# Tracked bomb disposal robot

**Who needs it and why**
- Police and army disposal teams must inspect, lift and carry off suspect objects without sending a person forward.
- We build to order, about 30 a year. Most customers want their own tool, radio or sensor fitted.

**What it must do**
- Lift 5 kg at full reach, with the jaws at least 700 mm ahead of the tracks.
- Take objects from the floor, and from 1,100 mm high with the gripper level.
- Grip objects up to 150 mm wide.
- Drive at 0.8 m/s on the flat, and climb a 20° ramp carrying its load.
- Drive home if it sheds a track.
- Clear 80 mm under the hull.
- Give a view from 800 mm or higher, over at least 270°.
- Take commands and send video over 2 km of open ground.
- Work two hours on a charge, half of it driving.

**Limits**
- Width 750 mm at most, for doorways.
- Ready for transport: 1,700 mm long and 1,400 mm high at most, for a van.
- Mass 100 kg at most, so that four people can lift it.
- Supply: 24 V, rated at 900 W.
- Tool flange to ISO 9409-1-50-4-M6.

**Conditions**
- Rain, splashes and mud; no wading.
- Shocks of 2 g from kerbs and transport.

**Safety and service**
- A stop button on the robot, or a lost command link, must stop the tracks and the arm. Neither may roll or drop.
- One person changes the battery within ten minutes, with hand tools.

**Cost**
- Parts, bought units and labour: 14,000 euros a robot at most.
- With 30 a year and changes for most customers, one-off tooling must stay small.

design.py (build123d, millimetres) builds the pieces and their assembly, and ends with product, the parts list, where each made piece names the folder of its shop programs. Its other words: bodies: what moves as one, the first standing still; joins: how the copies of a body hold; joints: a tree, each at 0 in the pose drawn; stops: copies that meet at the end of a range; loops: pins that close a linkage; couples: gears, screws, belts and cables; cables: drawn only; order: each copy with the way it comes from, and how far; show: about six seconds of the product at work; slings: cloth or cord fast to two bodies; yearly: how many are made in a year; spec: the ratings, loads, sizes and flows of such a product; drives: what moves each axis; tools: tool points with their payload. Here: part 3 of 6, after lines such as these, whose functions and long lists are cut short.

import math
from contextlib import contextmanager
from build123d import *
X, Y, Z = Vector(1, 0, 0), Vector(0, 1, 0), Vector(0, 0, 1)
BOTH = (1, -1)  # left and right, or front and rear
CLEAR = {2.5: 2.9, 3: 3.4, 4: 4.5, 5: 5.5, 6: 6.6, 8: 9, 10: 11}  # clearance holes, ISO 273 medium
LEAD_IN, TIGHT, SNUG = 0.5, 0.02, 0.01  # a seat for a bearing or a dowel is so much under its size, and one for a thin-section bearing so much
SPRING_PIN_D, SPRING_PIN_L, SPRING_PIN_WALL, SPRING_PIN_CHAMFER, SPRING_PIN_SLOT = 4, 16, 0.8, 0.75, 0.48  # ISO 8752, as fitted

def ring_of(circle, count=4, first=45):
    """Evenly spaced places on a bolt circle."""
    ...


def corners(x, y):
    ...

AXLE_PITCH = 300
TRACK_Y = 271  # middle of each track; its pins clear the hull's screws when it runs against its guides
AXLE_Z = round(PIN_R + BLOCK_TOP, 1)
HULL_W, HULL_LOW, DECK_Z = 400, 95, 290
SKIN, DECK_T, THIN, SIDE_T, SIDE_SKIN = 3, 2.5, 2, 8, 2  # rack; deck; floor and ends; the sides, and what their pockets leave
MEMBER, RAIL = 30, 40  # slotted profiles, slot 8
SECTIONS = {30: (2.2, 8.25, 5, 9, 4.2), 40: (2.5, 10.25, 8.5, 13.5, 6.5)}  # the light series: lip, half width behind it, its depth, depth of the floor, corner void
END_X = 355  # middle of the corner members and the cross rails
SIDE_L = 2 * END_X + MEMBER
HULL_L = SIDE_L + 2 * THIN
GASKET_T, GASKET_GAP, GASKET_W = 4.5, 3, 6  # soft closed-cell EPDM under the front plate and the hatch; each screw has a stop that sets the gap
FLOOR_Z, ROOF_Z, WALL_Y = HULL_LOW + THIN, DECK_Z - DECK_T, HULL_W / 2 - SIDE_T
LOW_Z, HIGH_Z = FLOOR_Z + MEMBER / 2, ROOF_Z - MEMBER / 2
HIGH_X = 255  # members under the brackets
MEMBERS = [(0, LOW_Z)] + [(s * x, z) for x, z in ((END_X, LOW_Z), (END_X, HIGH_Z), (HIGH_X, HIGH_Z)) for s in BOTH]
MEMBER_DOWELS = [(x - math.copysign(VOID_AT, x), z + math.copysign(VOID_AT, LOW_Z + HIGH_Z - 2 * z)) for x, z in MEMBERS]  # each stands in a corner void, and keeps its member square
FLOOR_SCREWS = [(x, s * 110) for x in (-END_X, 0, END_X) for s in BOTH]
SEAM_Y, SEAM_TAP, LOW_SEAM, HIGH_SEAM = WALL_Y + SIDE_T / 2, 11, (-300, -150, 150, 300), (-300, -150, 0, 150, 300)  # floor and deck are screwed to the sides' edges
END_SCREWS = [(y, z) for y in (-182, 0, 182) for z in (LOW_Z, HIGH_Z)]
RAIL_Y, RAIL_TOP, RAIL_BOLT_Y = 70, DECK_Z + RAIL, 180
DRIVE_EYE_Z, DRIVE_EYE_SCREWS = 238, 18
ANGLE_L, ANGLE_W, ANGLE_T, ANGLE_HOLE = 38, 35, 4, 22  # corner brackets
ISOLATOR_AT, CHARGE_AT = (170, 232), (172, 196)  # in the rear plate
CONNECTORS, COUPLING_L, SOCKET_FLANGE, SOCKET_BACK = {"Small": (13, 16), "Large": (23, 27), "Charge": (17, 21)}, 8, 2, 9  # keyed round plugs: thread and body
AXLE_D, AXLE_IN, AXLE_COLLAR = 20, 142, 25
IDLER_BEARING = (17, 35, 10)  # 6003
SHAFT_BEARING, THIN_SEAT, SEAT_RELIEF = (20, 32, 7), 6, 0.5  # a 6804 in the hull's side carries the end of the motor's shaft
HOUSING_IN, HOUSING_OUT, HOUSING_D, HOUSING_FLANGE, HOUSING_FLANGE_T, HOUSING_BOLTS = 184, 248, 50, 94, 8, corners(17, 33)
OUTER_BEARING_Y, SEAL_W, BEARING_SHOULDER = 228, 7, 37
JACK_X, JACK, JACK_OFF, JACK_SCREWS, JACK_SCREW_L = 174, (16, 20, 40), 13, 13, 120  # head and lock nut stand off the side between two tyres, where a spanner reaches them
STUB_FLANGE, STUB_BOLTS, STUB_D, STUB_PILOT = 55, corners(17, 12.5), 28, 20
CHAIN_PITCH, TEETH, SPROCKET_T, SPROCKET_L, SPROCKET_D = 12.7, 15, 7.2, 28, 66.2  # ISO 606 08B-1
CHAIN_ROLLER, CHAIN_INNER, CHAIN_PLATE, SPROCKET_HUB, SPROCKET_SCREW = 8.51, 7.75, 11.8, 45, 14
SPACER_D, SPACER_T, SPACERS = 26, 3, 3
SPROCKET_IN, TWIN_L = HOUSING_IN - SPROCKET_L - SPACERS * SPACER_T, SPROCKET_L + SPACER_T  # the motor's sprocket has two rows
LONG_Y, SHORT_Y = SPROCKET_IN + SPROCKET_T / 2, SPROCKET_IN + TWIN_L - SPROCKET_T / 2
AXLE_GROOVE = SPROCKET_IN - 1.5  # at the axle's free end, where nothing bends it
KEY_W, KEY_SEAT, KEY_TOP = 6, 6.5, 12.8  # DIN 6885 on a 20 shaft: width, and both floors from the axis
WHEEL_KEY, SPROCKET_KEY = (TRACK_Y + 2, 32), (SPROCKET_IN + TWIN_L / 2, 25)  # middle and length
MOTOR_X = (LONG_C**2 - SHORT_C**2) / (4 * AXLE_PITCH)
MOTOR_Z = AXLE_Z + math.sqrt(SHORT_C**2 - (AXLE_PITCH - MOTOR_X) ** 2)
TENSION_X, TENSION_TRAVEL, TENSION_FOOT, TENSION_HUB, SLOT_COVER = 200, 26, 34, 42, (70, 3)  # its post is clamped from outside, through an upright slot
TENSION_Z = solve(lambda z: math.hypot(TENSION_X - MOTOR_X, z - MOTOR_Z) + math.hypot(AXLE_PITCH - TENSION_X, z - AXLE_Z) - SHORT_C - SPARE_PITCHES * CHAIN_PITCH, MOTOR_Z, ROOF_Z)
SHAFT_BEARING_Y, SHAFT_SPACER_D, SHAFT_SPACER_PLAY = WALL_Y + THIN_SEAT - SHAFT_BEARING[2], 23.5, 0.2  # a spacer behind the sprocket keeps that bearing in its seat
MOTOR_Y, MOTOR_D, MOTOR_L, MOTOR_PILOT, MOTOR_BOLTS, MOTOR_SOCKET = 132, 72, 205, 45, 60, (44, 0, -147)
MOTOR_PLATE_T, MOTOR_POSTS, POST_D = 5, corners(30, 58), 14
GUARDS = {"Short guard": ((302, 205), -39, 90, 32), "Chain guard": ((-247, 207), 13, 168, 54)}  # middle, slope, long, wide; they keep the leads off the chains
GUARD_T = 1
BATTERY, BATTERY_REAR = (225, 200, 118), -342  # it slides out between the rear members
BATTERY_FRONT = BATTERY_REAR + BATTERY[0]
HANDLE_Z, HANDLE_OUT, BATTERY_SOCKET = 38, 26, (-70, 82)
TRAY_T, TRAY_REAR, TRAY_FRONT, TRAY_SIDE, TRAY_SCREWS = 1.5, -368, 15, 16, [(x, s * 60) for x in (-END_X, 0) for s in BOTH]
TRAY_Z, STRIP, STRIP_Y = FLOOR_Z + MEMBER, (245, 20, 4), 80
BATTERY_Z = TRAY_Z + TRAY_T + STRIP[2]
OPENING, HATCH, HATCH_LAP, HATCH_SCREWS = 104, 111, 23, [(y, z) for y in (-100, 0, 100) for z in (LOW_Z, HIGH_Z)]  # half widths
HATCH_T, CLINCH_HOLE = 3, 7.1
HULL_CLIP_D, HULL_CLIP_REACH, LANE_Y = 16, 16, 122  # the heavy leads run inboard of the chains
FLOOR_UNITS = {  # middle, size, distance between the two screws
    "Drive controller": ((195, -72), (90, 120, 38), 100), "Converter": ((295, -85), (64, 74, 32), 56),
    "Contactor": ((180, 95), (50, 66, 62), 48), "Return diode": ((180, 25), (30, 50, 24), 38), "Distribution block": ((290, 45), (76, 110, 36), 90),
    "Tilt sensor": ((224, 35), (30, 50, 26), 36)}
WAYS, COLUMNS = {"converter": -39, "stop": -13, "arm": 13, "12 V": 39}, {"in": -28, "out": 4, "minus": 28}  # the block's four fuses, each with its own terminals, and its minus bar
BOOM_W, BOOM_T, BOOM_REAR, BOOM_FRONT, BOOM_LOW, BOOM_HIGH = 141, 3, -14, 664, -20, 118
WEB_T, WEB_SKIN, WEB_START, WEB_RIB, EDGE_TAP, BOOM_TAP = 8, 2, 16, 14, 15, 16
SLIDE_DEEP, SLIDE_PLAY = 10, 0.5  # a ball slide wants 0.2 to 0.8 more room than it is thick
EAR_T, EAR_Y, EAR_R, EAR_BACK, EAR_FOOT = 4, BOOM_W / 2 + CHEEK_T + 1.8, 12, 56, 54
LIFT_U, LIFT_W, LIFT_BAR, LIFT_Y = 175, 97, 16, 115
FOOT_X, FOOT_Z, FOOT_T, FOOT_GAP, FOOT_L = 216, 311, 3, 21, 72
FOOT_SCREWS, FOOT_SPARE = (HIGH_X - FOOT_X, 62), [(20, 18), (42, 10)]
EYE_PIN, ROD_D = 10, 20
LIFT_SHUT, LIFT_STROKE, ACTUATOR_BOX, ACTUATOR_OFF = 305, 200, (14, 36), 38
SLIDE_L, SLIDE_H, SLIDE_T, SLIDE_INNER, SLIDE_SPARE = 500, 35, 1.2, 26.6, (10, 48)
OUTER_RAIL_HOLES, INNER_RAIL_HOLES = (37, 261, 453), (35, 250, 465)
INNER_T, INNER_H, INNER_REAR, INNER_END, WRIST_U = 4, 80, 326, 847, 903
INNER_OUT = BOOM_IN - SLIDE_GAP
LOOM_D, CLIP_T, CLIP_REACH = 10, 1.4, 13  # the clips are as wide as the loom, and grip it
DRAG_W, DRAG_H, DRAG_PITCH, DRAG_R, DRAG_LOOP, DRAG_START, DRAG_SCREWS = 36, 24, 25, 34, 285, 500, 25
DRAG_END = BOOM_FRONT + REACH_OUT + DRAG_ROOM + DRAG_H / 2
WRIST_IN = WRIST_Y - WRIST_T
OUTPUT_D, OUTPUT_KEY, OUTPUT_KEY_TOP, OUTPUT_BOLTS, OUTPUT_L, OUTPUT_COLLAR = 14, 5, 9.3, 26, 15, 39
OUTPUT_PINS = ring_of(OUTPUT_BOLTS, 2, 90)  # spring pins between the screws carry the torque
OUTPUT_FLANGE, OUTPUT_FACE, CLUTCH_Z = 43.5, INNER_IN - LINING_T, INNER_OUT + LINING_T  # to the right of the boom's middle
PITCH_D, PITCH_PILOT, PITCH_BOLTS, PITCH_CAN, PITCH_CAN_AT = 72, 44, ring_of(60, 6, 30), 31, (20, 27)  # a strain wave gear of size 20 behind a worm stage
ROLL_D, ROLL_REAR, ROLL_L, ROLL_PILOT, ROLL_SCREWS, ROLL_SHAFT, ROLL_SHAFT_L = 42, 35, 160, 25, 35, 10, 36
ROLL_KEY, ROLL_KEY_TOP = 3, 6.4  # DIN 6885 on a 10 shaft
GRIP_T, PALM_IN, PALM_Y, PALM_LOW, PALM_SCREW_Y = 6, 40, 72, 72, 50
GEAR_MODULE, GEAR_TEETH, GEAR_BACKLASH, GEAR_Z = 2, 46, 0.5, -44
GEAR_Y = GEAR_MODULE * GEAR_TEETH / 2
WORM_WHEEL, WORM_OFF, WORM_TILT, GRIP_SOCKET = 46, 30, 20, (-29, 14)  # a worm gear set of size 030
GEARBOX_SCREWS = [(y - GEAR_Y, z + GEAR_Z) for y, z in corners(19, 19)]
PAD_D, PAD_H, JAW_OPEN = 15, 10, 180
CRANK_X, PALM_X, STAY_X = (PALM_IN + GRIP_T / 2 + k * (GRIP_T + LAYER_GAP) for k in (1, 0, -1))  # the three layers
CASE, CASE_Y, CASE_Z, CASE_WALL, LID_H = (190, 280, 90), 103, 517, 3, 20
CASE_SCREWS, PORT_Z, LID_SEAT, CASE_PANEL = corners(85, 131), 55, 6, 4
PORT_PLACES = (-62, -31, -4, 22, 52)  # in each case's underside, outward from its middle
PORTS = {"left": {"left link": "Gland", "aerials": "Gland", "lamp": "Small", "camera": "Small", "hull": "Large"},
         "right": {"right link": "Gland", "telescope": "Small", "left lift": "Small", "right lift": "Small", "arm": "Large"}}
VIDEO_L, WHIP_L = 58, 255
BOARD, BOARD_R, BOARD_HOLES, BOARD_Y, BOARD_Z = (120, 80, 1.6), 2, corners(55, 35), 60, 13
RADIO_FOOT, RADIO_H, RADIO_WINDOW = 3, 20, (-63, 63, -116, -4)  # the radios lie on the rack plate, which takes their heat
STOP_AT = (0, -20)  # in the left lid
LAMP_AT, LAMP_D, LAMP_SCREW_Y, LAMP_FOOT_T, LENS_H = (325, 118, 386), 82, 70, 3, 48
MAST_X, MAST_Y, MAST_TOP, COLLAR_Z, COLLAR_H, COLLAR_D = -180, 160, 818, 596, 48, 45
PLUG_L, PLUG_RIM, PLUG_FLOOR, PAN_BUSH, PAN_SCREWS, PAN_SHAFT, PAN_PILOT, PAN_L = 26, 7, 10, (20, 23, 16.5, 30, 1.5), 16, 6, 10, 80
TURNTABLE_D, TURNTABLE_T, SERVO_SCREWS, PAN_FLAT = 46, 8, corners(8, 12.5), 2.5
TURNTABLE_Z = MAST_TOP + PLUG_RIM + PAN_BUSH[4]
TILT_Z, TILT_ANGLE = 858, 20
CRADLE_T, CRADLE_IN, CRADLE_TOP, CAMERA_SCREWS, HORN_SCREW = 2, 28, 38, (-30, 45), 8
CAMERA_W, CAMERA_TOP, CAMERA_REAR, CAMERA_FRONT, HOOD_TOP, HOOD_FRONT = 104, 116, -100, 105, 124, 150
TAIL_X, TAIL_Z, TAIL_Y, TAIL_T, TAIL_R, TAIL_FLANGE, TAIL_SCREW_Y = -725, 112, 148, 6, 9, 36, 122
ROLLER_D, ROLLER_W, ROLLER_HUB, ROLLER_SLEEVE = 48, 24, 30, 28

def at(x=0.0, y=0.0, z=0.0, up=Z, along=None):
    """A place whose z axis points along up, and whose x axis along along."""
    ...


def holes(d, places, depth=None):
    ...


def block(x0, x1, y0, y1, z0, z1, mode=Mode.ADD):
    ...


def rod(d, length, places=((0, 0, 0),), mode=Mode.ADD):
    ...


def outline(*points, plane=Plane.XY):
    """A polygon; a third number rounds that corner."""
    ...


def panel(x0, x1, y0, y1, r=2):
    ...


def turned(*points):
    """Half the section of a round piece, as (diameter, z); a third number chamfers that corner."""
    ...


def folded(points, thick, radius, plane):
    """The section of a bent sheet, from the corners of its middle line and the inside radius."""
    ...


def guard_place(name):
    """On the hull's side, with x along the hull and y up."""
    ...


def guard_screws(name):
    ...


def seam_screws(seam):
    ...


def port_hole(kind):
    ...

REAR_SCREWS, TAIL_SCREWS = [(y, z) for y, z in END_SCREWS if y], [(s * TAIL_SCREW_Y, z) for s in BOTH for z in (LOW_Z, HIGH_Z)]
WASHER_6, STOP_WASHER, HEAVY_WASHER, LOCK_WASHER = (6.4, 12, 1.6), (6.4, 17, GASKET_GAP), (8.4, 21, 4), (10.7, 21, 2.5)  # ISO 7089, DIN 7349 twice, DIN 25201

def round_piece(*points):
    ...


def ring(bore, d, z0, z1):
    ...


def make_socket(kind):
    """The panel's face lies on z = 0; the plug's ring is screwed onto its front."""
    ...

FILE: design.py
def make_drive_motor():
    """Gearbox, motor, brake and encoder, one behind the other; the mounting face lies on z = 0."""
    with BuildPart() as motor:
        revolve(turned((AXLE_D + 0.1, 3), (MOTOR_PILOT, 3), (MOTOR_PILOT, 0), (MOTOR_D, 0, 1), (MOTOR_D, -68), (MOTOR_D - 4, -68), (MOTOR_D - 4, -165), (MOTOR_D - 1, -165), (MOTOR_D - 1, -192), (52, -192),
                       (52, -MOTOR_L, 2), (0, -MOTOR_L), (0, -30), (28.1, -30), (28.1, -19.9), (AXLE_D + 0.1, -19.9)), Axis.Z)
        holes(5, ring_of(MOTOR_BOLTS), 14)
        block(MOTOR_D / 2 - 6, MOTOR_SOCKET[0], -14, 14, MOTOR_SOCKET[2] - 15, MOTOR_SOCKET[2] + 15)  # terminal box, with its socket
        rod(CONNECTORS["Large"][0], COUPLING_L, [at(*MOTOR_SOCKET, X)])
    return motor.part


def make_drive_shaft():
    end, hub = WALL_Y + THIN_SEAT - 0.5 - MOTOR_Y, SPROCKET_IN - MOTOR_Y
    with BuildPart() as shaft:
        revolve(turned((0, -29.9), (28, -29.9), (28, -20), (AXLE_D, -20), (AXLE_D, end, 1), (0, end)), Axis.Z)
        block(0, KEY_SEAT + KEY_W, -KEY_W / 2, KEY_W / 2, hub + 1, hub + TWIN_L - 1)
    return shaft.part


def make_battery():
    """Its rear face lies on x = 0, and carries the handle and a touch-proof socket."""
    long, wide, high = BATTERY
    with BuildPart() as battery:
        extrude(panel(0, long, -wide / 2, wide / 2, 6), high)
        fillet(battery.edges().group_by(Axis.Z)[-1], 4)
        with BuildSketch(Plane.XY.offset(HANDLE_Z)):
            add(panel(-HANDLE_OUT, 20, -60, 60, 10))
            add(panel(6 - HANDLE_OUT, 10, -52, 52, 4), mode=Mode.SUBTRACT)
        extrude(amount=7, both=True)
        rod(CONNECTORS["Large"][0], COUPLING_L, [at(0, *BATTERY_SOCKET, -X)])
    return battery.part


def make_strip(long, wide, thick):
    with BuildPart() as strip:
        extrude(panel(-long / 2, long / 2, -wide / 2, wide / 2), thick)
    return strip.part


def floor_unit(name):
    """A base with two tapped holes underneath."""
    _, (long, wide, high), apart = FLOOR_UNITS[name]
    with BuildPart() as unit:
        extrude(panel(-long / 2, long / 2, -wide / 2, wide / 2, 4), 12 if name == "Contactor" else high - 10)
        holes(4, [(0, s * apart / 2) for s in BOTH], 9)
    return unit.part


def make_finned_unit(name):
    long, wide, high = FLOOR_UNITS[name][1]
    with BuildPart() as unit:
        add(floor_unit(name))
        for k in range(6):
            x = -long / 2 + 4 + k * (long - 28) / 5
            block(x, x + 2, 4 - wide / 2, wide / 2 - 4, high - 10, high)
        block(long / 2 - 16, long / 2 - 4, 6 - wide / 2, wide / 2 - 6, high - 10, high)  # terminals
    return unit.part


def make_studded_unit(name):
    long, wide, high = FLOOR_UNITS[name][1]
    with BuildPart() as unit:
        add(floor_unit(name))
        if name == "Contactor":
            rod(long - 4, high - 22, [(0, 0, 12)])
        rod(8, 10, [(0, s * wide / 5, high - 10) for s in BOTH])  # terminals in their boots
    return unit.part


def make_distribution_block():
    high = FLOOR_UNITS["Distribution block"][1][2]
    with BuildPart() as unit:
        add(floor_unit("Distribution block"))
        rod(8, 10, [(x, y, high - 10) for x in COLUMNS.values() for y in WAYS.values()])  # shrouded terminals
        for y in WAYS.values():  # a blade fuse in each way
            block(COLUMNS["in"] + 6, COLUMNS["out"] - 6, y - 2.5, y + 2.5, high - 10, high + 2)
        block(COLUMNS["minus"] - 6, COLUMNS["minus"] + 6, min(WAYS.values()) - 6, max(WAYS.values()) + 6, high - 10, high - 6)  # minus bar
    return unit.part


def make_tilt_sensor():
    with BuildPart() as sensor:
        add(floor_unit("Tilt sensor"))
        rod(8, 10, [(0, 0, FLOOR_UNITS["Tilt sensor"][1][2] - 10)])  # outlet of its lead
    return sensor.part


def make_isolator():
    """It is put through the panel from inside; the panel's outer face lies on z = 0."""
    with BuildPart() as switch:
        block(-20, 20, -20, 20, -THIN - 36, -THIN)
        rod(22, THIN + 12, [(0, 0, -THIN)])
        block(-4, 4, -8, 8, 12, 30)
        rod(8, 10, [at(0, s * 11, -THIN - 36, -Z) for s in BOTH])
    return switch.part


def make_charge_socket():
    """Its contacts are sleeves, sunk in the insulator; the pins are on the charger's plug."""
    with BuildPart() as inlet:
        add(make_socket("Charge"))
        holes(2, [(x, y, SOCKET_FLANGE + COUPLING_L) for x, y in ring_of(7, 2, 0)], COUPLING_L)
    return inlet.part


def make_charge_cap():
    d, body = CONNECTORS["Charge"]
    high = COUPLING_L + 4
    with BuildPart() as cap:
        revolve(turned((d, 0), (body + 1, 0, LEAD_IN), (body + 1, high, 1), (0, high), (0, COUPLING_L), (d, COUPLING_L)), Axis.Z)
        rod(2, high, ring_of(body + 2, 10), Mode.SUBTRACT)
    return cap.part


def make_roller_tread():
    return round_piece((ROLLER_HUB, 2), (ROLLER_D, 2, 3), (ROLLER_D, 2 + ROLLER_W, 3), (ROLLER_HUB, 2 + ROLLER_W))


def make_roller_hub():
    return ring(12.1, ROLLER_HUB, 2, 2 + ROLLER_W)


def make_roller_sleeve():
    return round_piece((8.1, 0), (19, 0), (19, 1.9), (12, 1.9), (12, ROLLER_SLEEVE - 1.9), (19, ROLLER_SLEEVE - 1.9), (19, ROLLER_SLEEVE), (8.1, ROLLER_SLEEVE))


# ================================================================ bought units of the arm
def make_foot_bracket():
    """The fork for a lift actuator's rear eye; the origin lies on the deck, under the pin."""
    high, y = FOOT_Z - DECK_Z, (FOOT_GAP + FOOT_T) / 2
    with BuildPart() as bracket:
        block(-EAR_R, FOOT_L, -y - FOOT_T / 2, y + FOOT_T / 2, 0, high + 2 * EAR_R)
        extrude(outline((-EAR_R, -1), (FOOT_L, -1), (FOOT_L, 7), (-EAR_R, high + 17, EAR_R), plane=Plane.XZ), FOOT_GAP, both=True, mode=Mode.INTERSECT)
        block(-2 * EAR_R, 2 * FOOT_L, -FOOT_GAP / 2, FOOT_GAP / 2, FOOT_T, 2 * high, Mode.SUBTRACT)
        holes(EYE_PIN, [at(z=high, up=Y)])
        holes(4, [at(x, 0, z, Y) for x, z in FOOT_SPARE])
        holes(CLEAR[6], [(x, 0) for x in FOOT_SCREWS])
    return bracket.part

def make_actuator(shut):
    """The rear pin lies along y through the origin, the rod points to +z, and the motor lies at -x."""
    low, high, top = ACTUATOR_BOX[0], ACTUATOR_BOX[1], shut - 16
    with BuildPart() as housing:
        with BuildSketch(Plane.XZ):
            SlotCenterPoint((0, low / 2), (0, 0), ROD_D)
        extrude(amount=ROD_D / 2, both=True)
        with BuildSketch(Plane.XY.offset(low)):
            add(outline((20, -18, 5), (20, 18, 5), (-ACTUATOR_OFF - 22, 22, 18), (-ACTUATOR_OFF - 22, -22, 18)))
        extrude(amount=high - low)
        with BuildSketch(Plane.XY.offset(high)):  # the ribbed tube
            RectangleRounded(36, 30, 7)
            with Locations(*corners(6, 15.5)):
                Circle(2, mode=Mode.SUBTRACT)
        extrude(amount=top - high - 4)
        rod(28, 4, [(0, 0, top - 4)])  # wiper
        add(Pos(-ACTUATOR_OFF, 0, high) * round_piece((0, 0), (38, 0), (38, 63), (36.5, 63), (36.5, 64.5), (38, 64.5), (38, 72, 2), (12, 72), (12, 75), (0, 75)))  # the can and its end cap
        for s in BOTH:  # a strain relief can be set on either side
            rod(9, 4, [at(-ACTUATOR_OFF - 4, s * 20, high - 6, Y * s)])
        rod(ROD_D + 0.2, shut, [(0, 0, high)], Mode.SUBTRACT)
        holes(EYE_PIN + 0.1, [at(up=Y)])
    return housing.part


def make_actuator_rod(shut):
    """The origin lies in the front eye."""
    with BuildPart() as part:
        revolve(turned((0, ACTUATOR_BOX[1] - shut), (ROD_D, ACTUATOR_BOX[1] - shut), (ROD_D, 11, 2), (0, 11)), Axis.Z)
        holes(EYE_PIN + 0.1, [at(up=Y)])
    return part.part


def slide_rail(high, lip, screws, back):
    """A channel whose web lies on z = 0, with its front end at x = 0 and a press nut in each hole."""
    with BuildPart() as rail:
        extrude(folded([(-high / 2 + SLIDE_T / 2, lip), (-high / 2 + SLIDE_T / 2, SLIDE_T / 2), (high / 2 - SLIDE_T / 2, SLIDE_T / 2), (high / 2 - SLIDE_T / 2, lip)], SLIDE_T, 0.8, Plane.YZ), back, dir=-X)
        rod(7, 4.4, [(-x, 0) for x in screws])
        holes(4, [(-x, 0) for x in screws])
    return rail.part


def make_outer_rail():
    with BuildPart() as rail:
        add(slide_rail(SLIDE_H, SLIDE_DEEP - 0.8, OUTER_RAIL_HOLES, SLIDE_L))
        for s in BOTH:
            block(-SLIDE_L, 0, s * (SLIDE_INNER / 2 + 0.05), s * (SLIDE_H / 2 - SLIDE_T / 2), 4.8, 6.8)
            block(-SLIDE_L, 0, s * (SLIDE_INNER / 2 + 0.05), s * (SLIDE_H / 2 - SLIDE_T / 2), SLIDE_T / 2, 3.15)
    return rail.part


def make_inner_rail():
    with BuildPart() as rail:
        add(slide_rail(SLIDE_INNER, 6.8 + SLIDE_PLAY, INNER_RAIL_HOLES, SLIDE_L - 3))
        holes(CLEAR[4], [(-x, 0) for x in SLIDE_SPARE])
        for s in BOTH:
            block(3 - SLIDE_L, 0, s * (SLIDE_INNER / 2 - SLIDE_T), s * (SLIDE_INNER / 2 + 1.5), 5.25 + SLIDE_PLAY, 6.8 + SLIDE_PLAY)
    return rail.part


def drag_path():
    """The cable chain's middle line: back along the boom, round the loop, forward, and down to the inner boom."""
    low, high = BOOM_HIGH - 2 + DRAG_H / 2 + 0.2, BOOM_HIGH - 2 + DRAG_H / 2 + 2 * DRAG_R
    with BuildLine() as path:
        Line((DRAG_START, low), (DRAG_LOOP, low))
        ThreePointArc((DRAG_LOOP, low), (DRAG_LOOP - DRAG_R, (low + high) / 2), (DRAG_LOOP, high))
        FilletPolyline((DRAG_LOOP, high), (DRAG_END, high - 38), (DRAG_END, INNER_H + DRAG_H / 2 + 3), radius=DRAG_R)
    line = Wire(path.edges())
    links = round(line.length / DRAG_PITCH)
    return [line @ (k / links) for k in range(links + 1)]


def make_cable_chain():
    """u lies along x and w along y."""
    pins, half, roof = drag_path(), DRAG_W / 2, BOOM_HIGH - 2
    links = [Location((a + b) / 2, math.degrees(math.atan2((b - a).Y, (b - a).X))) for a, b in zip(pins, pins[1:])]
    pitch = (pins[1] - pins[0]).length
    with BuildPart() as chain:
        for first, z, high in ((0, half - 1.4, DRAG_H), (1, half - 2.6, DRAG_H - 0.6)):  # outer and inner side plates in turn
            with BuildSketch(Plane.XY.offset(z), Plane.XY.offset(-z - 1.4)):
                with Locations(*links[first::2]):
                    SlotCenterToCenter(pitch - 1.6, high)
            extrude(amount=1.4)
        with BuildSketch(Plane.XY.offset(half - 0.6), Plane.XY.offset(-half)):  # the round pivots
            with Locations(*pins[1:-1]):
                Circle(3.5)
        extrude(amount=0.6, mode=Mode.SUBTRACT)
        with BuildSketch():  # cross bars
            with Locations(*links):
                with Locations(*[(0, s * (DRAG_H / 2 - 1.5)) for s in BOTH]):
                    Rectangle(pitch / 2, 2)
        extrude(amount=half - 1, both=True)
        block(DRAG_START - 14, DRAG_START + 18, roof, roof + 3, -DRAG_SCREWS - 7, DRAG_SCREWS + 7)  # end brackets
        block(DRAG_END - 8, INNER_END, INNER_H, INNER_H + 3, -DRAG_SCREWS - 7, DRAG_SCREWS + 7)
        for s in BOTH:
            block(DRAG_END - 8, INNER_END, INNER_H, INNER_H + 14, s * (half - 2.6), s * half)
        holes(CLEAR[4], [at(u, w, s * DRAG_SCREWS, Y) for u, w in ((DRAG_START + 10, roof), (DRAG_END, INNER_H)) for s in BOTH], 4)
    return chain.part


def make_pitch_motor():
    """x lies forward, y up along the wrist housing, and z to the right."""
    x, back, bore = PITCH_CAN_AT[0], -PITCH_CAN_AT[1], OUTPUT_COLLAR + 0.2
    with BuildPart() as motor:
        revolve(turned((0, 1.5 - WRIST_IN), (52, 1.5 - WRIST_IN, 2), (52, -12), (PITCH_D, -12, 1), (PITCH_D, 18), (PITCH_D - 2, 18), (PITCH_D - 2, 21), (PITCH_D, 21), (PITCH_D, WRIST_IN, LEAD_IN),
                       (PITCH_PILOT, WRIST_IN), (PITCH_PILOT, WRIST_IN + 2, LEAD_IN), (bore, WRIST_IN + 2), (bore, 31.1), (50.2, 31.1), (50.2, 24.9), (0, 24.9)), Axis.Z)
        rod(24, 54, [at(x, 16, back, -Y)])  # worm
        rod(PITCH_CAN, 92, [at(x, -38, back, -Y)])  # motor and encoder
        holes(5, [(x, y, WRIST_IN) for x, y in PITCH_BOLTS], 11)
    return motor.part


def make_pitch_output():
    with BuildPart() as output:
        revolve(turned((0, 25), (50, 25), (50, 31), (OUTPUT_COLLAR, 31), (OUTPUT_COLLAR, WRIST_IN + 3), (OUTPUT_FLANGE, WRIST_IN + 3), (OUTPUT_FLANGE, OUTPUT_FACE), (OUTPUT_D, OUTPUT_FACE),
                       (OUTPUT_D, INNER_OUT, LEAD_IN), (0, INNER_OUT)), Axis.Z)
        holes(5, [(x, y, OUTPUT_FACE) for x, y in ring_of(OUTPUT_BOLTS)], EDGE_TAP)
        holes(SPRING_PIN_D, [(x, y, OUTPUT_FACE) for x, y in OUTPUT_PINS], EDGE_TAP)
    return output.part


def make_grip_motor():
    """x lies across the palm and y up; the origin is the driven crank's pivot."""
    worm, bore, room = Rot(0, 0, WORM_TILT) * Pos(0, -WORM_OFF), OUTPUT_D + 0.1, WORM_WHEEL + 0.2
    with BuildPart() as motor:
        rod(WORM_WHEEL + 12, 2 * (PALM_IN - 9), [(0, 0, 9 - PALM_IN)])
        rod(9, 2 * PALM_IN, [(y + GEAR_Y, z - GEAR_Z, -PALM_IN) for y, z in GEARBOX_SCREWS])
        rod(26, 45, [worm * at(-15, up=X)])
        rod(32, 78, [worm * at(30, up=X)])  # first stage, motor and encoder
        rod(CONNECTORS["Small"][0], 2 * COUPLING_L + 4, [at(GRIP_SOCKET[0] - COUPLING_L, GRIP_SOCKET[1], 0, X)])
        revolve(turned((0, -PALM_IN), (bore, -PALM_IN), (bore, -8.1), (room, -8.1), (room, 8.1), (bore, 8.1), (bore, PALM_IN), (0, PALM_IN)), Axis.Z, mode=Mode.SUBTRACT)
        holes(4, [(y + GEAR_Y, z - GEAR_Z, s * PALM_IN) for y, z in GEARBOX_SCREWS for s in BOTH], 13)
    return motor.part


def make_grip_shaft():
    """A through shaft with its worm wheel and a key at each end."""
    hub_end, end = CRANK_X - GRIP_T / 2, CRANK_X + GRIP_T / 2
    with BuildPart() as shaft:
        revolve(turned((0, -end), (OUTPUT_D, -end, LEAD_IN), (OUTPUT_D, -8), (WORM_WHEEL, -8), (WORM_WHEEL, 8), (OUTPUT_D, 8), (OUTPUT_D, end, LEAD_IN), (0, end)), Axis.Z)
        for s in BOTH:
            block(0, OUTPUT_KEY_TOP - 0.3, -OUTPUT_KEY / 2, OUTPUT_KEY / 2, s * (hub_end - OUTPUT_L + 0.5), s * (hub_end - 0.5))
    return shaft.part


def make_round_motor(d, rear, length, pilot, shaft, thread, places):
    """A planetary gearbox, its motor, and an encoder at the rear; the mounting face lies on z = 0."""
    with BuildPart() as motor:
        revolve(turned((shaft + 0.1, pilot[1]), (pilot[0], pilot[1]), (pilot[0], 0), (d, 0, LEAD_IN), (d, -0.45 * length), (rear, -0.45 * length), (rear, -length, 2), (0, -length),
                       (0, -18.1), (shaft + 5.1, -18.1), (shaft + 5.1, -12.9), (shaft + 0.1, -12.9)), Axis.Z)
        holes(thread, places, 11)
    return motor.part


def motor_shaft(d, length):
    return turned((0, -18), (d + 5, -18), (d + 5, -13), (d, -13), (d, length, LEAD_IN), (0, length))


def make_roll_shaft():
    with BuildPart() as shaft:
        revolve(motor_shaft(ROLL_SHAFT, ROLL_SHAFT_L), Axis.Z)
        block(0, ROLL_KEY_TOP - 0.2, -ROLL_KEY / 2, ROLL_KEY / 2, ROLL_SHAFT_L - 23, ROLL_SHAFT_L - 3)
    return shaft.part


def make_pan_shaft():
    long = TURNTABLE_Z + TURNTABLE_T - 0.5 - MAST_TOP + PLUG_L
    with BuildPart() as shaft:
        revolve(motor_shaft(PAN_SHAFT, long), Axis.Z)
        block(PAN_FLAT, PAN_SHAFT, -PAN_SHAFT, PAN_SHAFT, long - 12, long, Mode.SUBTRACT)
    return shaft.part


def make_jaw_pad():
    with BuildPart() as pad:
        revolve(turned((0, 0), (PAD_D, 0), (PAD_D, PAD_H, 1), (0, PAD_H)), Axis.Z)
        holes(4, [(0, 0)], 5.5)
    return pad.part


# ================================================================ bought units of the rack, the mast and the deck
def case_outline(inset=0):
    return panel(inset - CASE[0] / 2, CASE[0] / 2 - inset, inset - CASE[1] / 2, CASE[1] / 2 - inset, 8 - inset)


CASE_BOSSES = {side: [(x, s * BOARD_Y + y) for x, y in BOARD_HOLES for s in rows] for side, rows in (("left", [1]), ("right", BOTH))}


def ports(side):
    """The name, kind and place of each; z points down, and x to the rack plate."""
    return [(name, kind, at(x * (-1 if side == "left" else 1), -CASE[1] / 2, PORT_Z, -Y, -Z)) for (name, kind), x in zip(PORTS[side].items(), PORT_PLACES)]


def make_case(side):
    """Its back lies on z = 0."""
    (wide, tall, deep), bosses = CASE, CASE_BOSSES[side]
    with BuildPart() as case:
        extrude(case_outline(), deep)
        extrude(Plane.XY.offset(CASE_WALL) * case_outline(CASE_WALL), deep, mode=Mode.SUBTRACT)
        for s in BOTH:  # sunk side panels
            block(s * (wide / 2 - CASE_PANEL - CASE_WALL), s * (wide / 2 - 1), 11 - tall / 2, tall / 2 - 11, 1, deep)
            block(s * (wide / 2 - CASE_PANEL), s * wide, 17 - tall / 2, tall / 2 - 17, 4, deep - CASE_WALL, Mode.SUBTRACT)
        rod(15, deep, CASE_SCREWS)
        rod(7, BOARD_Z, bosses)
        holes(5, CASE_SCREWS, 12)
        holes(4, [(x, y, deep) for x, y in CASE_SCREWS], 14)
        holes(3, [(x, y, BOARD_Z) for x, y in bosses], 8)
        for _, kind, place in ports(side):
            holes(port_hole(kind), [place], 2 * CASE_WALL)
        if side == "left":
            extrude(panel(*RADIO_WINDOW, 4), CASE_WALL, mode=Mode.SUBTRACT)
    return case.part


def make_case_lid(button=False):
    with BuildPart() as lid:
        extrude(case_outline(), LID_H, taper=3)
        extrude(case_outline(CASE_WALL), LID_H - CASE_WALL, taper=3, mode=Mode.SUBTRACT)
        rod(13, LID_H - CASE_WALL, CASE_SCREWS)
        with Locations(*[(x, y, LID_H) for x, y in CASE_SCREWS]):
            CounterBoreHole(CLEAR[4] / 2, 4.25, LID_H - LID_SEAT)
        if button:
            holes(22.3, [STOP_AT])
    return lid.part


def make_radio():
    """A shielded module that gives its heat off through its flat foot."""
    x = BOARD_HOLES[0][0]
    with BuildPart() as radio:
        extrude(panel(-x - 5, x + 5, -18, 18, 3), RADIO_FOOT)
        block(-42, 42, -17, 17, 0, RADIO_H)
        holes(3.2, [(s * x, 0) for s in BOTH])
    return radio.part


def make_stop_body():
    """The panel's front lies on z = 0."""
    return round_piece((0, -14), (22, -14), (22, 0), (29.5, 0), (29.5, 11, 1), (16, 11), (16, 20), (0, 20))


def make_stop_head():
    return round_piece((0, 20), (24, 20), (40, 27), (40, 34), (28, 39), (0, 39))


def make_stop_contacts():
    with BuildPart() as contacts:
        block(-15, 15, -19, 19, -47, -14)
    return contacts.part


def make_whip():
    """It stands on its stud; a sleeve covers its foot, and another its coil."""
    return round_piece((0, -14), (8, -14, LEAD_IN), (8, 0), (30, 0), (30, 3), (10, 14), (6, 16), (5, 66), (1.6, 68), (1.6, 125), (4.5, 127), (4.5, 222), (1.6, 224), (1.6, WHIP_L - 8), (3, WHIP_L - 7), (3, WHIP_L), (0, WHIP_L))


def make_video_stem():
    return round_piece((0, -10), (6, -10), (6, 0), (10, 0), (10, 10), (5, 12), (5, VIDEO_L), (0, VIDEO_L))


def make_video_cap():
    with BuildPart() as cap:
        rod(35, 17, [(0, 0, VIDEO_L)])
        fillet(cap.edges().sort_by(Axis.Z)[-1], 9)
        chamfer(cap.edges().sort_by(Axis.Z)[0], 3)
    return cap.part


def make_lamp():
    """It shines along z, with y up; its foot lies on the cross rail."""
    drop, reach, x = RAIL_TOP - LAMP_AT[2], LAMP_SCREW_Y - LAMP_AT[1], END_X - LAMP_AT[0]
    with BuildPart() as lamp:
        revolve(turned((0, -32), (LAMP_D - 12, -32, 6), (LAMP_D - 4, -14), (LAMP_D - 4, -4), (LAMP_D, -4), (LAMP_D, 14, 2), (0, 14)), Axis.Z)
        with PolarLocations(LAMP_D / 2, 18, 10):  # cooling slots
            with Locations((0, 0, -22)):
                Box(16, 4, 24, mode=Mode.SUBTRACT)
        with PolarLocations(LAMP_D / 2 - 6, 4):  # screws of the bezel
            with Locations((0, 0, 14)):
                Cylinder(2.5, 3)
        for s in BOTH:  # hoods over and under the lens
            block(-26, 26, s * LENS_H / 2, s * (LENS_H / 2 + 3), 14, 34)
        block(-9, 9, drop, 4 - LAMP_D / 2, -4, 12)
        block(-9, 9, drop, drop + LAMP_FOOT_T, -4, x)
        block(reach - 10, 9, drop, drop + LAMP_FOOT_T, x - 12, x + 12)
        holes(CLEAR[6], [at(reach, drop, x, Y)], 4)
        add(make_lamp_lens(), mode=Mode.SUBTRACT)
    return lamp.part


def make_lamp_lens():
    with BuildPart() as lens:
        with BuildSketch(Plane.XZ):
            with BuildLine():
                Polyline((-25, 28), (-27, 14), (-27, 12), (-30, 12), (-30, 10), (30, 10), (30, 12), (27, 12), (27, 14), (25, 28))  # a rim behind the bezel
                ThreePointArc((25, 28), (0, 35), (-25, 28))
            make_face()
        extrude(amount=LENS_H / 2, both=True)
    return lens.part


def make_driving_camera():
    with BuildPart() as camera:
        extrude(panel(-14, 14, -14, 14, 2), 18)
        revolve(turned((0, 18), (14, 18), (14, 26), (17, 26), (17, 33, 1), (11, 33), (9, 31), (0, 31)), Axis.Z)
        holes(3, [(s * DRIVE_EYE_SCREWS / 2, 0) for s in BOTH], 7)
    return camera.part


def make_tilt_servo():
    """The origin lies on its output, which runs along z; y points up."""
    low = TURNTABLE_Z + TURNTABLE_T - TILT_Z
    with BuildPart() as servo:
        extrude(outline((-14, low, 1), (14, low, 1), (14, 14, 6), (-14, 14, 6)), CRADLE_IN - 5.2, both=True)
        holes(8.1, [(0, 0)])
        holes(3, [at(x, low, y, Y) for x, y in SERVO_SCREWS], 7)
    return servo.part


def make_tilt_horns():
    with BuildPart() as horns:
        revolve(turned((0, -CRADLE_IN), (25, -CRADLE_IN), (25, 5 - CRADLE_IN), (8, 5 - CRADLE_IN), (8, CRADLE_IN - 5), (25, CRADLE_IN - 5), (25, CRADLE_IN), (0, CRADLE_IN)), Axis.Z)
        holes(5, [(0, 0, s * CRADLE_IN) for s in BOTH], 11)
        holes(3, [(HORN_SCREW + 1, 0)])
    return horns.part


def camera_section(inset, x):
    """A rounded keel under a vaulted top, at a station along the camera."""
    half, low, top = CAMERA_W / 2 - inset, CRADLE_TOP + inset, CAMERA_TOP - inset
    with BuildSketch(Plane.YZ.offset(x)) as section:
        with BuildLine():
            FilletPolyline((-half, top - 26), (-half + 4, low), (half - 4, low), (half, top - 26), radius=22 - inset)
            ThreePointArc((half, top - 26), (0, top), (-half, top - 26))
        make_face()
    return section.sketch


def make_camera():
    """The origin lies on the tilt axis; it looks along x."""
    with BuildPart() as camera:
        loft([camera_section(0, CAMERA_REAR), camera_section(0, CAMERA_FRONT - 20), camera_section(4, CAMERA_FRONT)], ruled=True)
        extrude(camera_section(-1.5, CAMERA_REAR), 22, dir=X)  # rear cap
        extrude(camera_section(13, CAMERA_FRONT), 6, dir=-X, mode=Mode.SUBTRACT)
        extrude(camera_section(-1, CAMERA_FRONT - 21.5) - camera_section(1, CAMERA_FRONT - 21.5), 1, dir=X, mode=Mode.SUBTRACT)  # seam of the bezel
        for s in BOTH:  # ribs along the joint of its two halves
            rod(6, CAMERA_FRONT - CAMERA_REAR - 44, [at(CAMERA_REAR + 22, s * (CAMERA_W / 2 - 2), CRADLE_TOP + 30, X)])
        holes(6, [(x, 0, CRADLE_TOP) for x in CAMERA_SCREWS], 11)
        holes(4, [at(CAMERA_FRONT, s * 18, CRADLE_TOP + 8.5, X) for s in BOTH], 1.5)  # sunk screws of the bezel
    return camera.part


def make_camera_hood():
    half, eave = CAMERA_W / 2 + 7, CAMERA_TOP - 28
    with BuildPart() as hood:
        with BuildSketch(Plane.YZ.offset(CAMERA_REAR - 10)):
            with BuildLine():
                ThreePointArc((half, eave), (0, HOOD_TOP), (-half, eave))
                ThreePointArc((half - 2, eave), (0, HOOD_TOP - 2), (2 - half, eave))
                Line((half, eave), (half - 2, eave))
                Line((-half, eave), (2 - half, eave))
            make_face()
        extrude(amount=HOOD_FRONT - CAMERA_REAR + 10)
        extrude(outline((HOOD_FRONT - 22, eave - 1), (HOOD_FRONT + 1, eave - 1), (HOOD_FRONT + 1, HOOD_TOP + 1), plane=Plane.XZ), half, both=True, mode=Mode.SUBTRACT)
        for s in BOTH:  # a stepped skirt under each eave
            skirt = [(half - 3.5, eave + 3), (half + 2, eave + 1, 2), (half + 2, eave - 10), (half, eave - 10), (half, eave - 0.5), (half - 3.5, eave + 0.5)]
            extrude(outline(*[(s * y, *rest) for y, *rest in skirt], plane=Plane.YZ.offset(CAMERA_REAR + 22)), CAMERA_FRONT - CAMERA_REAR - 22, dir=X)
        rod(10, HOOD_TOP - CAMERA_TOP - 1, [(x, 0, CAMERA_TOP) for x in CAMERA_SCREWS])  # posts
    return hood.part


def make_camera_window():
    with BuildPart() as window:
        extrude(camera_section(13, CAMERA_FRONT - 6), 3, dir=X)
    return window.part


# ================================================================ where every copy lies, what it moves with, and the order in which it goes in
PLACES, BODIES, JOINS, STEPS, JOINTS, LOOPS, COUPLES, STOPS = {}, {"hull": []}, [], [[]], [], [], [], []


def numbers(vector):
    return [round(v, 3) + 0.0 for v in vector]


def point(frame, *where):
    return (frame * Pos(*where)).position


def direction(frame, way=Z):
    return point(frame, *way) - frame.position


def lay(piece, body, place):
    PLACES.setdefault(piece, []).append(place)
    BODIES.setdefault(body, []).append(f"{piece}-{len(PLACES[piece])}")
    return BODIES[body][-1]


def step(names, way, travel, **words):
    STEPS[-1].append({"put": names, **({} if "path" in words or "in_place" in words else {"from": numbers(way), "travel": travel}), **words})
    return names


def put(piece, body, places, way=Z, travel=30, **words):
    """Copies of a piece; way, in the piece's own axes, is where each comes from. Those that come the same way share a step."""
    names, steps = [lay(piece, body, place) for place in places], {}
    for name, place in zip(names, places):
        steps.setdefault(tuple(numbers(direction(place, way))), []).append(name)
    for way, together in steps.items():
        step(together, way, travel, **words)
    return names


def unit(parts, place, way=Z, travel=30):
    """The parts of one bought unit, as (piece, body) or (piece, body, place within the unit), in one step."""
    return step([lay(piece, body, place * (rest[0] if rest else Location())) for piece, body, *rest in parts], direction(place, way), travel)


@contextmanager
def built_aside(name, way=Z, travel=30, **words):
    STEPS.append([])
    yield
    steps = STEPS.pop()
    STEPS[-1].append({"group": name, "steps": steps})
    step(["@" + name], way, travel, **words)


def on(frame, places, z=0.0, up=Z):
    """Places at height z in a frame, facing up or down."""
    return [frame * at(x, y, z, up) for x, y in places]


def screws(d, length, body, places, head="Button", locked=True):
    """The robot shakes, so every screw in a metal thread has a patch of thread lock; those in lock nuts or in plastic have none."""
    return put(f"{head} screw M{d}x{length}" + ", thread lock" * locked, body, places, travel=length + 2)


def bolts(d, length, grip, body, places):
    """Button screws with lock nuts."""
    screws(d, length, body, places, locked=False)
    put(f"Lock nut M{d}", body, [place * at(z=-grip, up=-Z) for place in places], travel=length)


def washered(washer, thick, length, places, head):
    put(washer, "hull", places, travel=5)
    screws(6, length, "hull", [place * Pos(0, 0, thick) for place in places], head)


def hammer_nuts(size, faces):
    """Each is dropped into its groove and turned; a face is a place on the profile's outside, with x along the groove."""
    for face in faces:
        put(f"Hammer nut {size}", "hull", [face * Pos(0, 0, -SECTIONS[size][0])], travel=12, turn={"at": numbers(face.position), "axis": numbers(direction(face)), "angle": 90})


def pressed(names, seats):
    # bushes, seals, spring pins and clinch nuts are sold oversize or form their seat; they are drawn as they sit
    JOINS.extend([name, seat, "press"] for name, seat in zip(names, seats * len(names)))


def glued(names, others):
    JOINS.extend([name, other, "glue"] for name in names for other in others)


def bearing_rings(kind, inner, outer, place, way=Z, travel=30):
    return unit([(f"{kind} inner ring", inner), (f"{kind} outer ring", outer)], place, way, travel)


def bearing(kind, inner, outer, place, seat, way=Z, travel=30):
    """A bearing whose outer ring is pressed into its seat."""
    rings = bearing_rings(kind, inner, outer, place, way, travel)
    pressed(rings[1:], seat)
    return rings[0]


def circlips(size, body, frame, half):
    return put(f"Circlip {size}", body, [frame * at(z=s * half, up=Z * s) for s in BOTH], travel=70 if size == LIFT_BAR else 8)


def joint(name, parent, child, place, limits=None, kind="hinge", **words):
    JOINTS.append({"name": name, "type": kind, "on": parent, "moves": child, "at": numbers(place.position), "axis": numbers(direction(place)), **({"range": limits} if limits else {}), **words})


def gland(place, wall):
    put("Cable gland", "hull", [place], travel=12)
    put("Gland nut", "hull", [place * at(z=-wall, up=-Z)], travel=8)


def socket(kind, body, face, wall):
    """A panel socket; face lies on the panel and looks toward the plug."""
    put(f"{kind} socket", body, [face], travel=12)
    put(f"{kind} socket nut", body, [face * at(z=-wall, up=-Z)], travel=10)


def plug(kind, body, mouths):
    put(f"{kind} plug", body, mouths, travel=COUPLING_L + 2)


def hull_clip(place, length):
    put("Hull clip", "hull", [place], travel=10)
    screws(6, length, "hull", [place * Pos(0, 0, 2 * CLIP_T + 0.2)])


HULL = Location()
SIDES = {"left": HULL, "right": Rot(0, 0, 180)}  # the right drive is the left one, turned round
KEYS_UP, KEYS_DOWN = Z, -Z


def axle_frame(side, x):
    """z lies outward along an axle, and x down."""
    return SIDES[side] * at(x, 0, AXLE_Z, Y, KEYS_DOWN)


def wheel_name(side, x):
    forward = point(SIDES[side], x, 0, 0).X
    return f"{side} {'front' if forward > 1 else 'rear' if forward < -1 else 'middle'} wheel"


def sprocket(piece, body, place, screw, way):
    """A sprocket on a shaft, and the set screw that holds it."""
    with built_aside(body + " sprocket", way, 60):
        name = put(piece, body, [place])[0]
        screws(6, 12, body, [place * at(0, AXLE_D / 2 + 12, screw, Y)], "Set")
    return name


def lay_axle(side, s):
    """On the left the short chain runs forward and the long one back, on the right the other way round; three spacers put the sprocket in line with either."""
    frame, wheel, inside = axle_frame(side, s * AXLE_PITCH), wheel_name(side, s * AXLE_PITCH), SPACERS - (s > 0)
    flange, out = frame * Rot(0, 0, 90), direction(frame)
    with built_aside(wheel + " axle", out, 70):  # each press bears on the ring that it seats, and on both rings of the last bearing, so that no balls carry it
        axle = put("Axle", wheel, [frame])
        first = bearing_rings("Axle bearing", wheel, "hull", frame * Pos(0, 0, OUTER_BEARING_Y), -Z, 105)
        housing = put("Bearing housing", "hull", [flange], -Z, 115)
        pressed(first[1:], housing)
        pressed([first[0], bearing("Axle bearing", wheel, "hull", frame * Pos(0, 0, HOUSING_IN), housing, -Z, 60)], axle)
        pressed(put("Shaft seal", "hull", [frame * at(z=HOUSING_OUT, up=-Z)], -Z, 70), housing)
        for k in range(inside):
            put("Axle spacer", wheel, [frame * Pos(0, 0, HOUSING_IN - (k + 1) * SPACER_T)], -Z, 50)
        for middle, length in (WHEEL_KEY, SPROCKET_KEY):
            put(f"Key 6x{length}", wheel, [frame * at(KEY_SEAT, 0, middle, X, Z)], travel=8)
    washered("Washer M6", WASHER_6[2], 20, on(flange, HOUSING_BOLTS, HULL_W / 2 + HOUSING_FLANGE_T), "Hexagon")  # a spanner reaches these behind the wheels
    jack = SIDES[side] * Pos(s * JACK_X, (HULL_W + JACK[1]) / 2, AXLE_Z)
    on_jack = lambda x: SIDES[side] * at(s * x, HULL_W / 2 + JACK_OFF, AXLE_Z, -X * s)
    with built_aside(wheel + " jack", out, 20):
        put("Jack block", "hull", [jack])
        put("Thin nut M8", "hull", [on_jack(JACK_X - JACK[0] / 2)], travel=20)
        screws(8, JACK_SCREW_L, "hull", [on_jack(AXLE_PITCH - HOUSING_D / 2 - JACK_SCREW_L)], "Hexagon", locked=False)
    screws(6, 30, "hull", [jack * at(0, JACK[1] / 2, z * JACK_SCREWS, Y) for z in BOTH])
    name = sprocket("Sprocket", wheel, frame * (at(z=SPROCKET_IN + TWIN_L, up=-Z) if s > 0 else Pos(0, 0, SPROCKET_IN)), SPROCKET_SCREW, -out)
    if inside < SPACERS:
        put("Axle spacer", wheel, [frame * Pos(0, 0, SPROCKET_IN)], -Z, 12)
    put("Circlip 20", wheel, [frame * Pos(0, 0, AXLE_GROOVE + 0.1)], -Z, 8)
    joint(wheel, "hull", wheel, at(*point(frame, 0, 0, TRACK_Y), Y))
    return name


def motor_frame(side):
    """z lies outward along the motor's shaft, and x up."""
    return SIDES[side] * at(MOTOR_X, 0, MOTOR_Z, Y, KEYS_UP)


def motor_socket(side):
    return at(*point(motor_frame(side) * Pos(0, 0, MOTOR_Y), *MOTOR_SOCKET))


def lay_tensioner(side):
    """The sprocket lifts the short chain's upper run; its screw is reached from above, between the hull and the track."""
    body, axis = f"{side} tension sprocket", SIDES[side] * at(TENSION_X, 0, TENSION_Z, Y, KEYS_UP)
    turn = -math.hypot(TENSION_X - MOTOR_X, TENSION_Z - MOTOR_Z) / CHAIN_PITCH * 360 / TEETH
    with built_aside(body, -direction(axis), 20):
        put("Tension post", "hull", [axis])
        wheel = unit([("Tension sprocket ring", "hull"), ("Tension sprocket", body, Rot(0, 0, turn))], axis * Pos(0, 0, SHORT_Y), -Z)[1]
        put("Circlip 17", "hull", [axis * at(z=SHORT_Y - IDLER_BEARING[2] / 2, up=-Z)], travel=8)
    cover = axis * Pos(0, 0, HULL_W / 2)
    put("Slot cover", "hull", [cover], travel=10)
    put("Lock washer M10", "hull", [cover * Pos(0, 0, SLOT_COVER[1])], travel=10)
    screws(10, 30, "hull", [cover * Pos(0, 0, SLOT_COVER[1] + LOCK_WASHER[2])], "Hexagon", locked=False)  # 40 N m
    joint(body, "hull", body, at(*point(axis, 0, 0, SHORT_Y), Y))
    return body, wheel


def lay_side(side):
    """A side plate with its axles, its motor, both chains, the tension sprocket and the guards."""
    frame, shaft, motor = SIDES[side], f"{side} drive", motor_frame(side)
    face, plate, wall = motor * Pos(0, 0, MOTOR_Y), frame * at(MOTOR_X, MOTOR_Y, MOTOR_Z, Y), frame * at(0, HULL_W / 2, 0, -Y)
    with built_aside(side + " side", direction(frame, Y), 330):
        side_plate = put("Hull side", "hull", [wall])
        pressed(put("Dowel 4x12", "hull", on(wall, MEMBER_DOWELS), travel=10), side_plate)
        bearing("Shaft bearing", shaft, "hull", motor * Pos(0, 0, SHAFT_BEARING_Y), side_plate, -Z)
        driven = [lay_axle(side, s) for s in BOTH]
        stub = frame * at(0, 0, AXLE_Z, Y)
        put("Stub axle", "hull", [stub])
        screws(6, 16, "hull", on(stub, STUB_BOLTS, WALL_Y, -Z))
        with built_aside(side + " motor", direction(frame, -Y), 80):
            unit([("Drive motor", "hull"), ("Drive motor shaft", shaft)], face)
            put("Motor plate", "hull", [plate], travel=70)
            screws(5, 16, "hull", on(plate, ring_of(MOTOR_BOLTS), MOTOR_PLATE_T))
            hull_clip(plate * at(0, -MOTOR_POSTS[0][1], 0, -Z, Y), 8)
            put("Motor post", "hull", on(plate, MOTOR_POSTS, MOTOR_PLATE_T))
            screws(6, 16, "hull", on(plate, MOTOR_POSTS, 0, -Z))
            pinion = sprocket("Twin sprocket", shaft, motor * Pos(0, 0, SPROCKET_IN), TWIN_L / 2, direction(motor))
            put("Shaft spacer", shaft, [motor], travel=25)
        screws(6, 20, "hull", on(plate, MOTOR_POSTS, HULL_W / 2 - MOTOR_Y))
        tensioner, tension_wheel = lay_tensioner(side)
        chains = [put(chain, "hull", [frame * at(MOTOR_X, y, MOTOR_Z, -Y)], in_place="opened")[0] for chain, y in (("Short chain", SHORT_Y), ("Long chain", LONG_Y))]
        for chain, s, wheel in zip(chains, BOTH, driven):
            COUPLES.append({"follows": wheel_name(side, s * AXLE_PITCH), "drive": shaft, "between": [wheel, pinion], "belt": chain})
        COUPLES.append({"follows": tensioner, "drive": shaft, "between": [tension_wheel, pinion], "belt": chains[0]})
        for name in GUARDS:
            flange = wall * guard_place(name) * Pos(0, 0, SIDE_T)
            put(name, "hull", [flange], Y, 20)
            screws(4, 8, "hull", on(flange, guard_screws(name), GUARD_T))
    joint(shaft, "hull", shaft, at(*face.position, Y))
    return side_plate


def member_screws(s, members):
    screws(8, 25, "hull", [at(x, s * HULL_W / 2, z, Y * s) for x, z in members])


def lay_tray():
    """The pack slides on two strips, level with the hatch's sill, up to a bracket."""
    tray, stop = Pos(0, 0, TRAY_Z), Pos(BATTERY_FRONT, 0, TRAY_Z + TRAY_T)
    hammer_nuts(MEMBER, [at(x, y, TRAY_Z, Z, Y) for x, y in TRAY_SCREWS])
    with built_aside("tray", -Y, 320):
        plate = put("Battery tray", "hull", [tray])
        glued(put("Wear strip", "hull", on(tray, [(TRAY_REAR + STRIP[0] / 2, s * STRIP_Y) for s in BOTH], TRAY_T), travel=20), plate)
        put("Corner bracket", "hull", [stop])
        bolts(6, 16, ANGLE_T + TRAY_T, "hull", [stop * Pos(ANGLE_HOLE, 0, ANGLE_T)])
    screws(6, 10, "hull", on(tray, TRAY_SCREWS, TRAY_T))


BATTERY_PLUG = at(BATTERY_REAR, BATTERY_SOCKET[0], BATTERY_Z + BATTERY_SOCKET[1], -X, -Y)

def lay_battery(rear):
    """It goes in and out by its handle, through the hatch; with it out, a hand reaches the rear chains."""
    put("Battery", "hull", [Pos(BATTERY_REAR, 0, BATTERY_Z)], -X, 270)
    put("Battery plug", "hull", [BATTERY_PLUG], travel=COUPLING_L + 2)
    hatch = rear * Pos(0, 0, THIN + GASKET_GAP)
    with built_aside("hatch", -X, 20):
        lid = put("Hatch", "hull", [hatch])
        glued(put("Hatch gasket", "hull", [rear * Pos(0, 0, THIN)], -Z, 10), lid)
        glued(put("Battery pad", "hull", [hatch * at(0, BATTERY_Z + HANDLE_Z, 0, -Z, Y)], travel=10), lid)
    screws(4, 10, "hull", on(hatch, HATCH_SCREWS, HATCH_T))


SHELL, UNDER_DECK = [], []  # the hull's fixed plates, and the members that carry the deck; every seam between them is bedded in silicone


def lay_hull():
    SHELL.extend(lay_side("left"))
    members = {}
    for x, z in MEMBERS:
        members[x, z] = put("Frame member", "hull", [at(x, 0, z, -Y)], travel=20)
        member_screws(1, [(x, z)])
        UNDER_DECK.extend(members[x, z] * (z == HIGH_Z))
    glued(put("Battery pad", "hull", [at(-HIGH_X, 0, ROOF_Z - MEMBER, -Z)], travel=10), members[-HIGH_X, HIGH_Z])
    clips = [at(x * HIGH_X, s * (LANE_Y + HULL_CLIP_REACH), ROOF_Z - MEMBER, -Z, Y * s) for x in BOTH for s in BOTH]
    hammer_nuts(MEMBER, clips)
    for clip in clips:
        hull_clip(clip, 10)
    lay_tray()
    SHELL.extend(lay_side("right"))
    member_screws(-1, MEMBERS)
    plug("Large", "hull", [motor_socket(side) for side in SIDES])
    hammer_nuts(MEMBER, [at(x, y, FLOOR_Z, -Z, Y) for x, y in FLOOR_SCREWS])
    with built_aside("floor", -Z, 80):
        floor = put("Hull floor", "hull", [Pos(0, 0, HULL_LOW)])
        for name, ((x, y), _, apart) in FLOOR_UNITS.items():
            put(name, "hull", [Pos(x, y, FLOOR_Z)])
            screws(4, 10, "hull", on(HULL, [(x, y + s * apart / 2) for s in BOTH], HULL_LOW, -Z))
    screws(6, 10, "hull", on(HULL, FLOOR_SCREWS, HULL_LOW, -Z))
    screws(4, 10, "hull", on(HULL, seam_screws(LOW_SEAM), HULL_LOW, -Z))

    front, rear = at(SIDE_L / 2, up=X), at(-SIDE_L / 2, up=-X, along=-Y)
    hammer_nuts(MEMBER, [end * Pos(y, z) for end, places in ((front, END_SCREWS), (rear, REAR_SCREWS + TAIL_SCREWS)) for y, z in places])
    cover = front * Pos(0, 0, GASKET_GAP)
    with built_aside("front", X, 20):  # the service cover: six screws open it, and the fuses lie just behind it, between the front chains
        lid = put("Front plate", "hull", [cover])
        glued(put("Front gasket", "hull", [cover * Pos(0, 0, -GASKET_T)], -Z, 10) + put("Heavy washer M6", "hull", on(front, END_SCREWS), -Z, 10), lid)
        put("Driving camera", "hull", [cover * Pos(0, DRIVE_EYE_Z, THIN)])
        screws(3, 8, "hull", on(cover, [(s * DRIVE_EYE_SCREWS / 2, DRIVE_EYE_Z) for s in BOTH], 0, -Z))
    screws(6, 12, "hull", on(cover, END_SCREWS, THIN))
    with built_aside("rear", -X, 60):
        stern = put("Rear plate", "hull", [rear])
        pressed(put("Standoff M4", "hull", on(rear, HATCH_SCREWS), -Z, 8), stern)
        put("Isolator", "hull", [rear * Pos(*ISOLATOR_AT, THIN)], -Z, 40)
        put("Isolator nut", "hull", [rear * Pos(*ISOLATOR_AT, THIN)], travel=35)
        socket("Charge", "hull", rear * Pos(*CHARGE_AT, THIN), THIN)
        put("Charge cap", "hull", [rear * Pos(*CHARGE_AT, THIN + SOCKET_FLANGE)], travel=COUPLING_L + 2)
    screws(6, 10, "hull", on(rear, REAR_SCREWS, THIN))
    glued(stern, SHELL + members[-END_X, LOW_Z] + members[-END_X, HIGH_Z])
    SHELL.extend(stern)
    glued(floor, SHELL + members[END_X, LOW_Z])
    glued(members[END_X, LOW_Z] + members[END_X, HIGH_Z], SHELL[:2])
    for s, side in zip(BOTH, SIDES):
        with built_aside(side + " tail", -X, 20):
            put(f"{side.capitalize()} tail arm", "hull", [Pos(-HULL_L / 2, s * TAIL_Y)])
            axle = at(TAIL_X, s * TAIL_Y, TAIL_Z, Y * s)
            for way, where in zip(BOTH, ("outer", "inner")):
                roller, place = f"{side} {where} roller", axle * at(z=way * TAIL_T / 2, up=Z * way)
                unit([("Roller sleeve", "hull"), ("Roller hub", roller), ("Roller tread", roller)], place)
                joint(roller, "hull", roller, place)
            bolts(8, 75, TAIL_T + 2 * ROLLER_SLEEVE, "hull", [axle * Pos(0, 0, TAIL_T / 2 + ROLLER_SLEEVE)])
        screws(6, 16, "hull", on(rear, [(y, z) for y, z in TAIL_SCREWS if s * y < 0], THIN + TAIL_T))
    lay_battery(rear)


MAST = Pos(MAST_X, MAST_Y, DECK_Z)
MAST_SOCKET = MAST * at(z=-DECK_T, up=-Z)
POSTS = list(zip(BOTH, ("Antenna post", "Rack upright")))
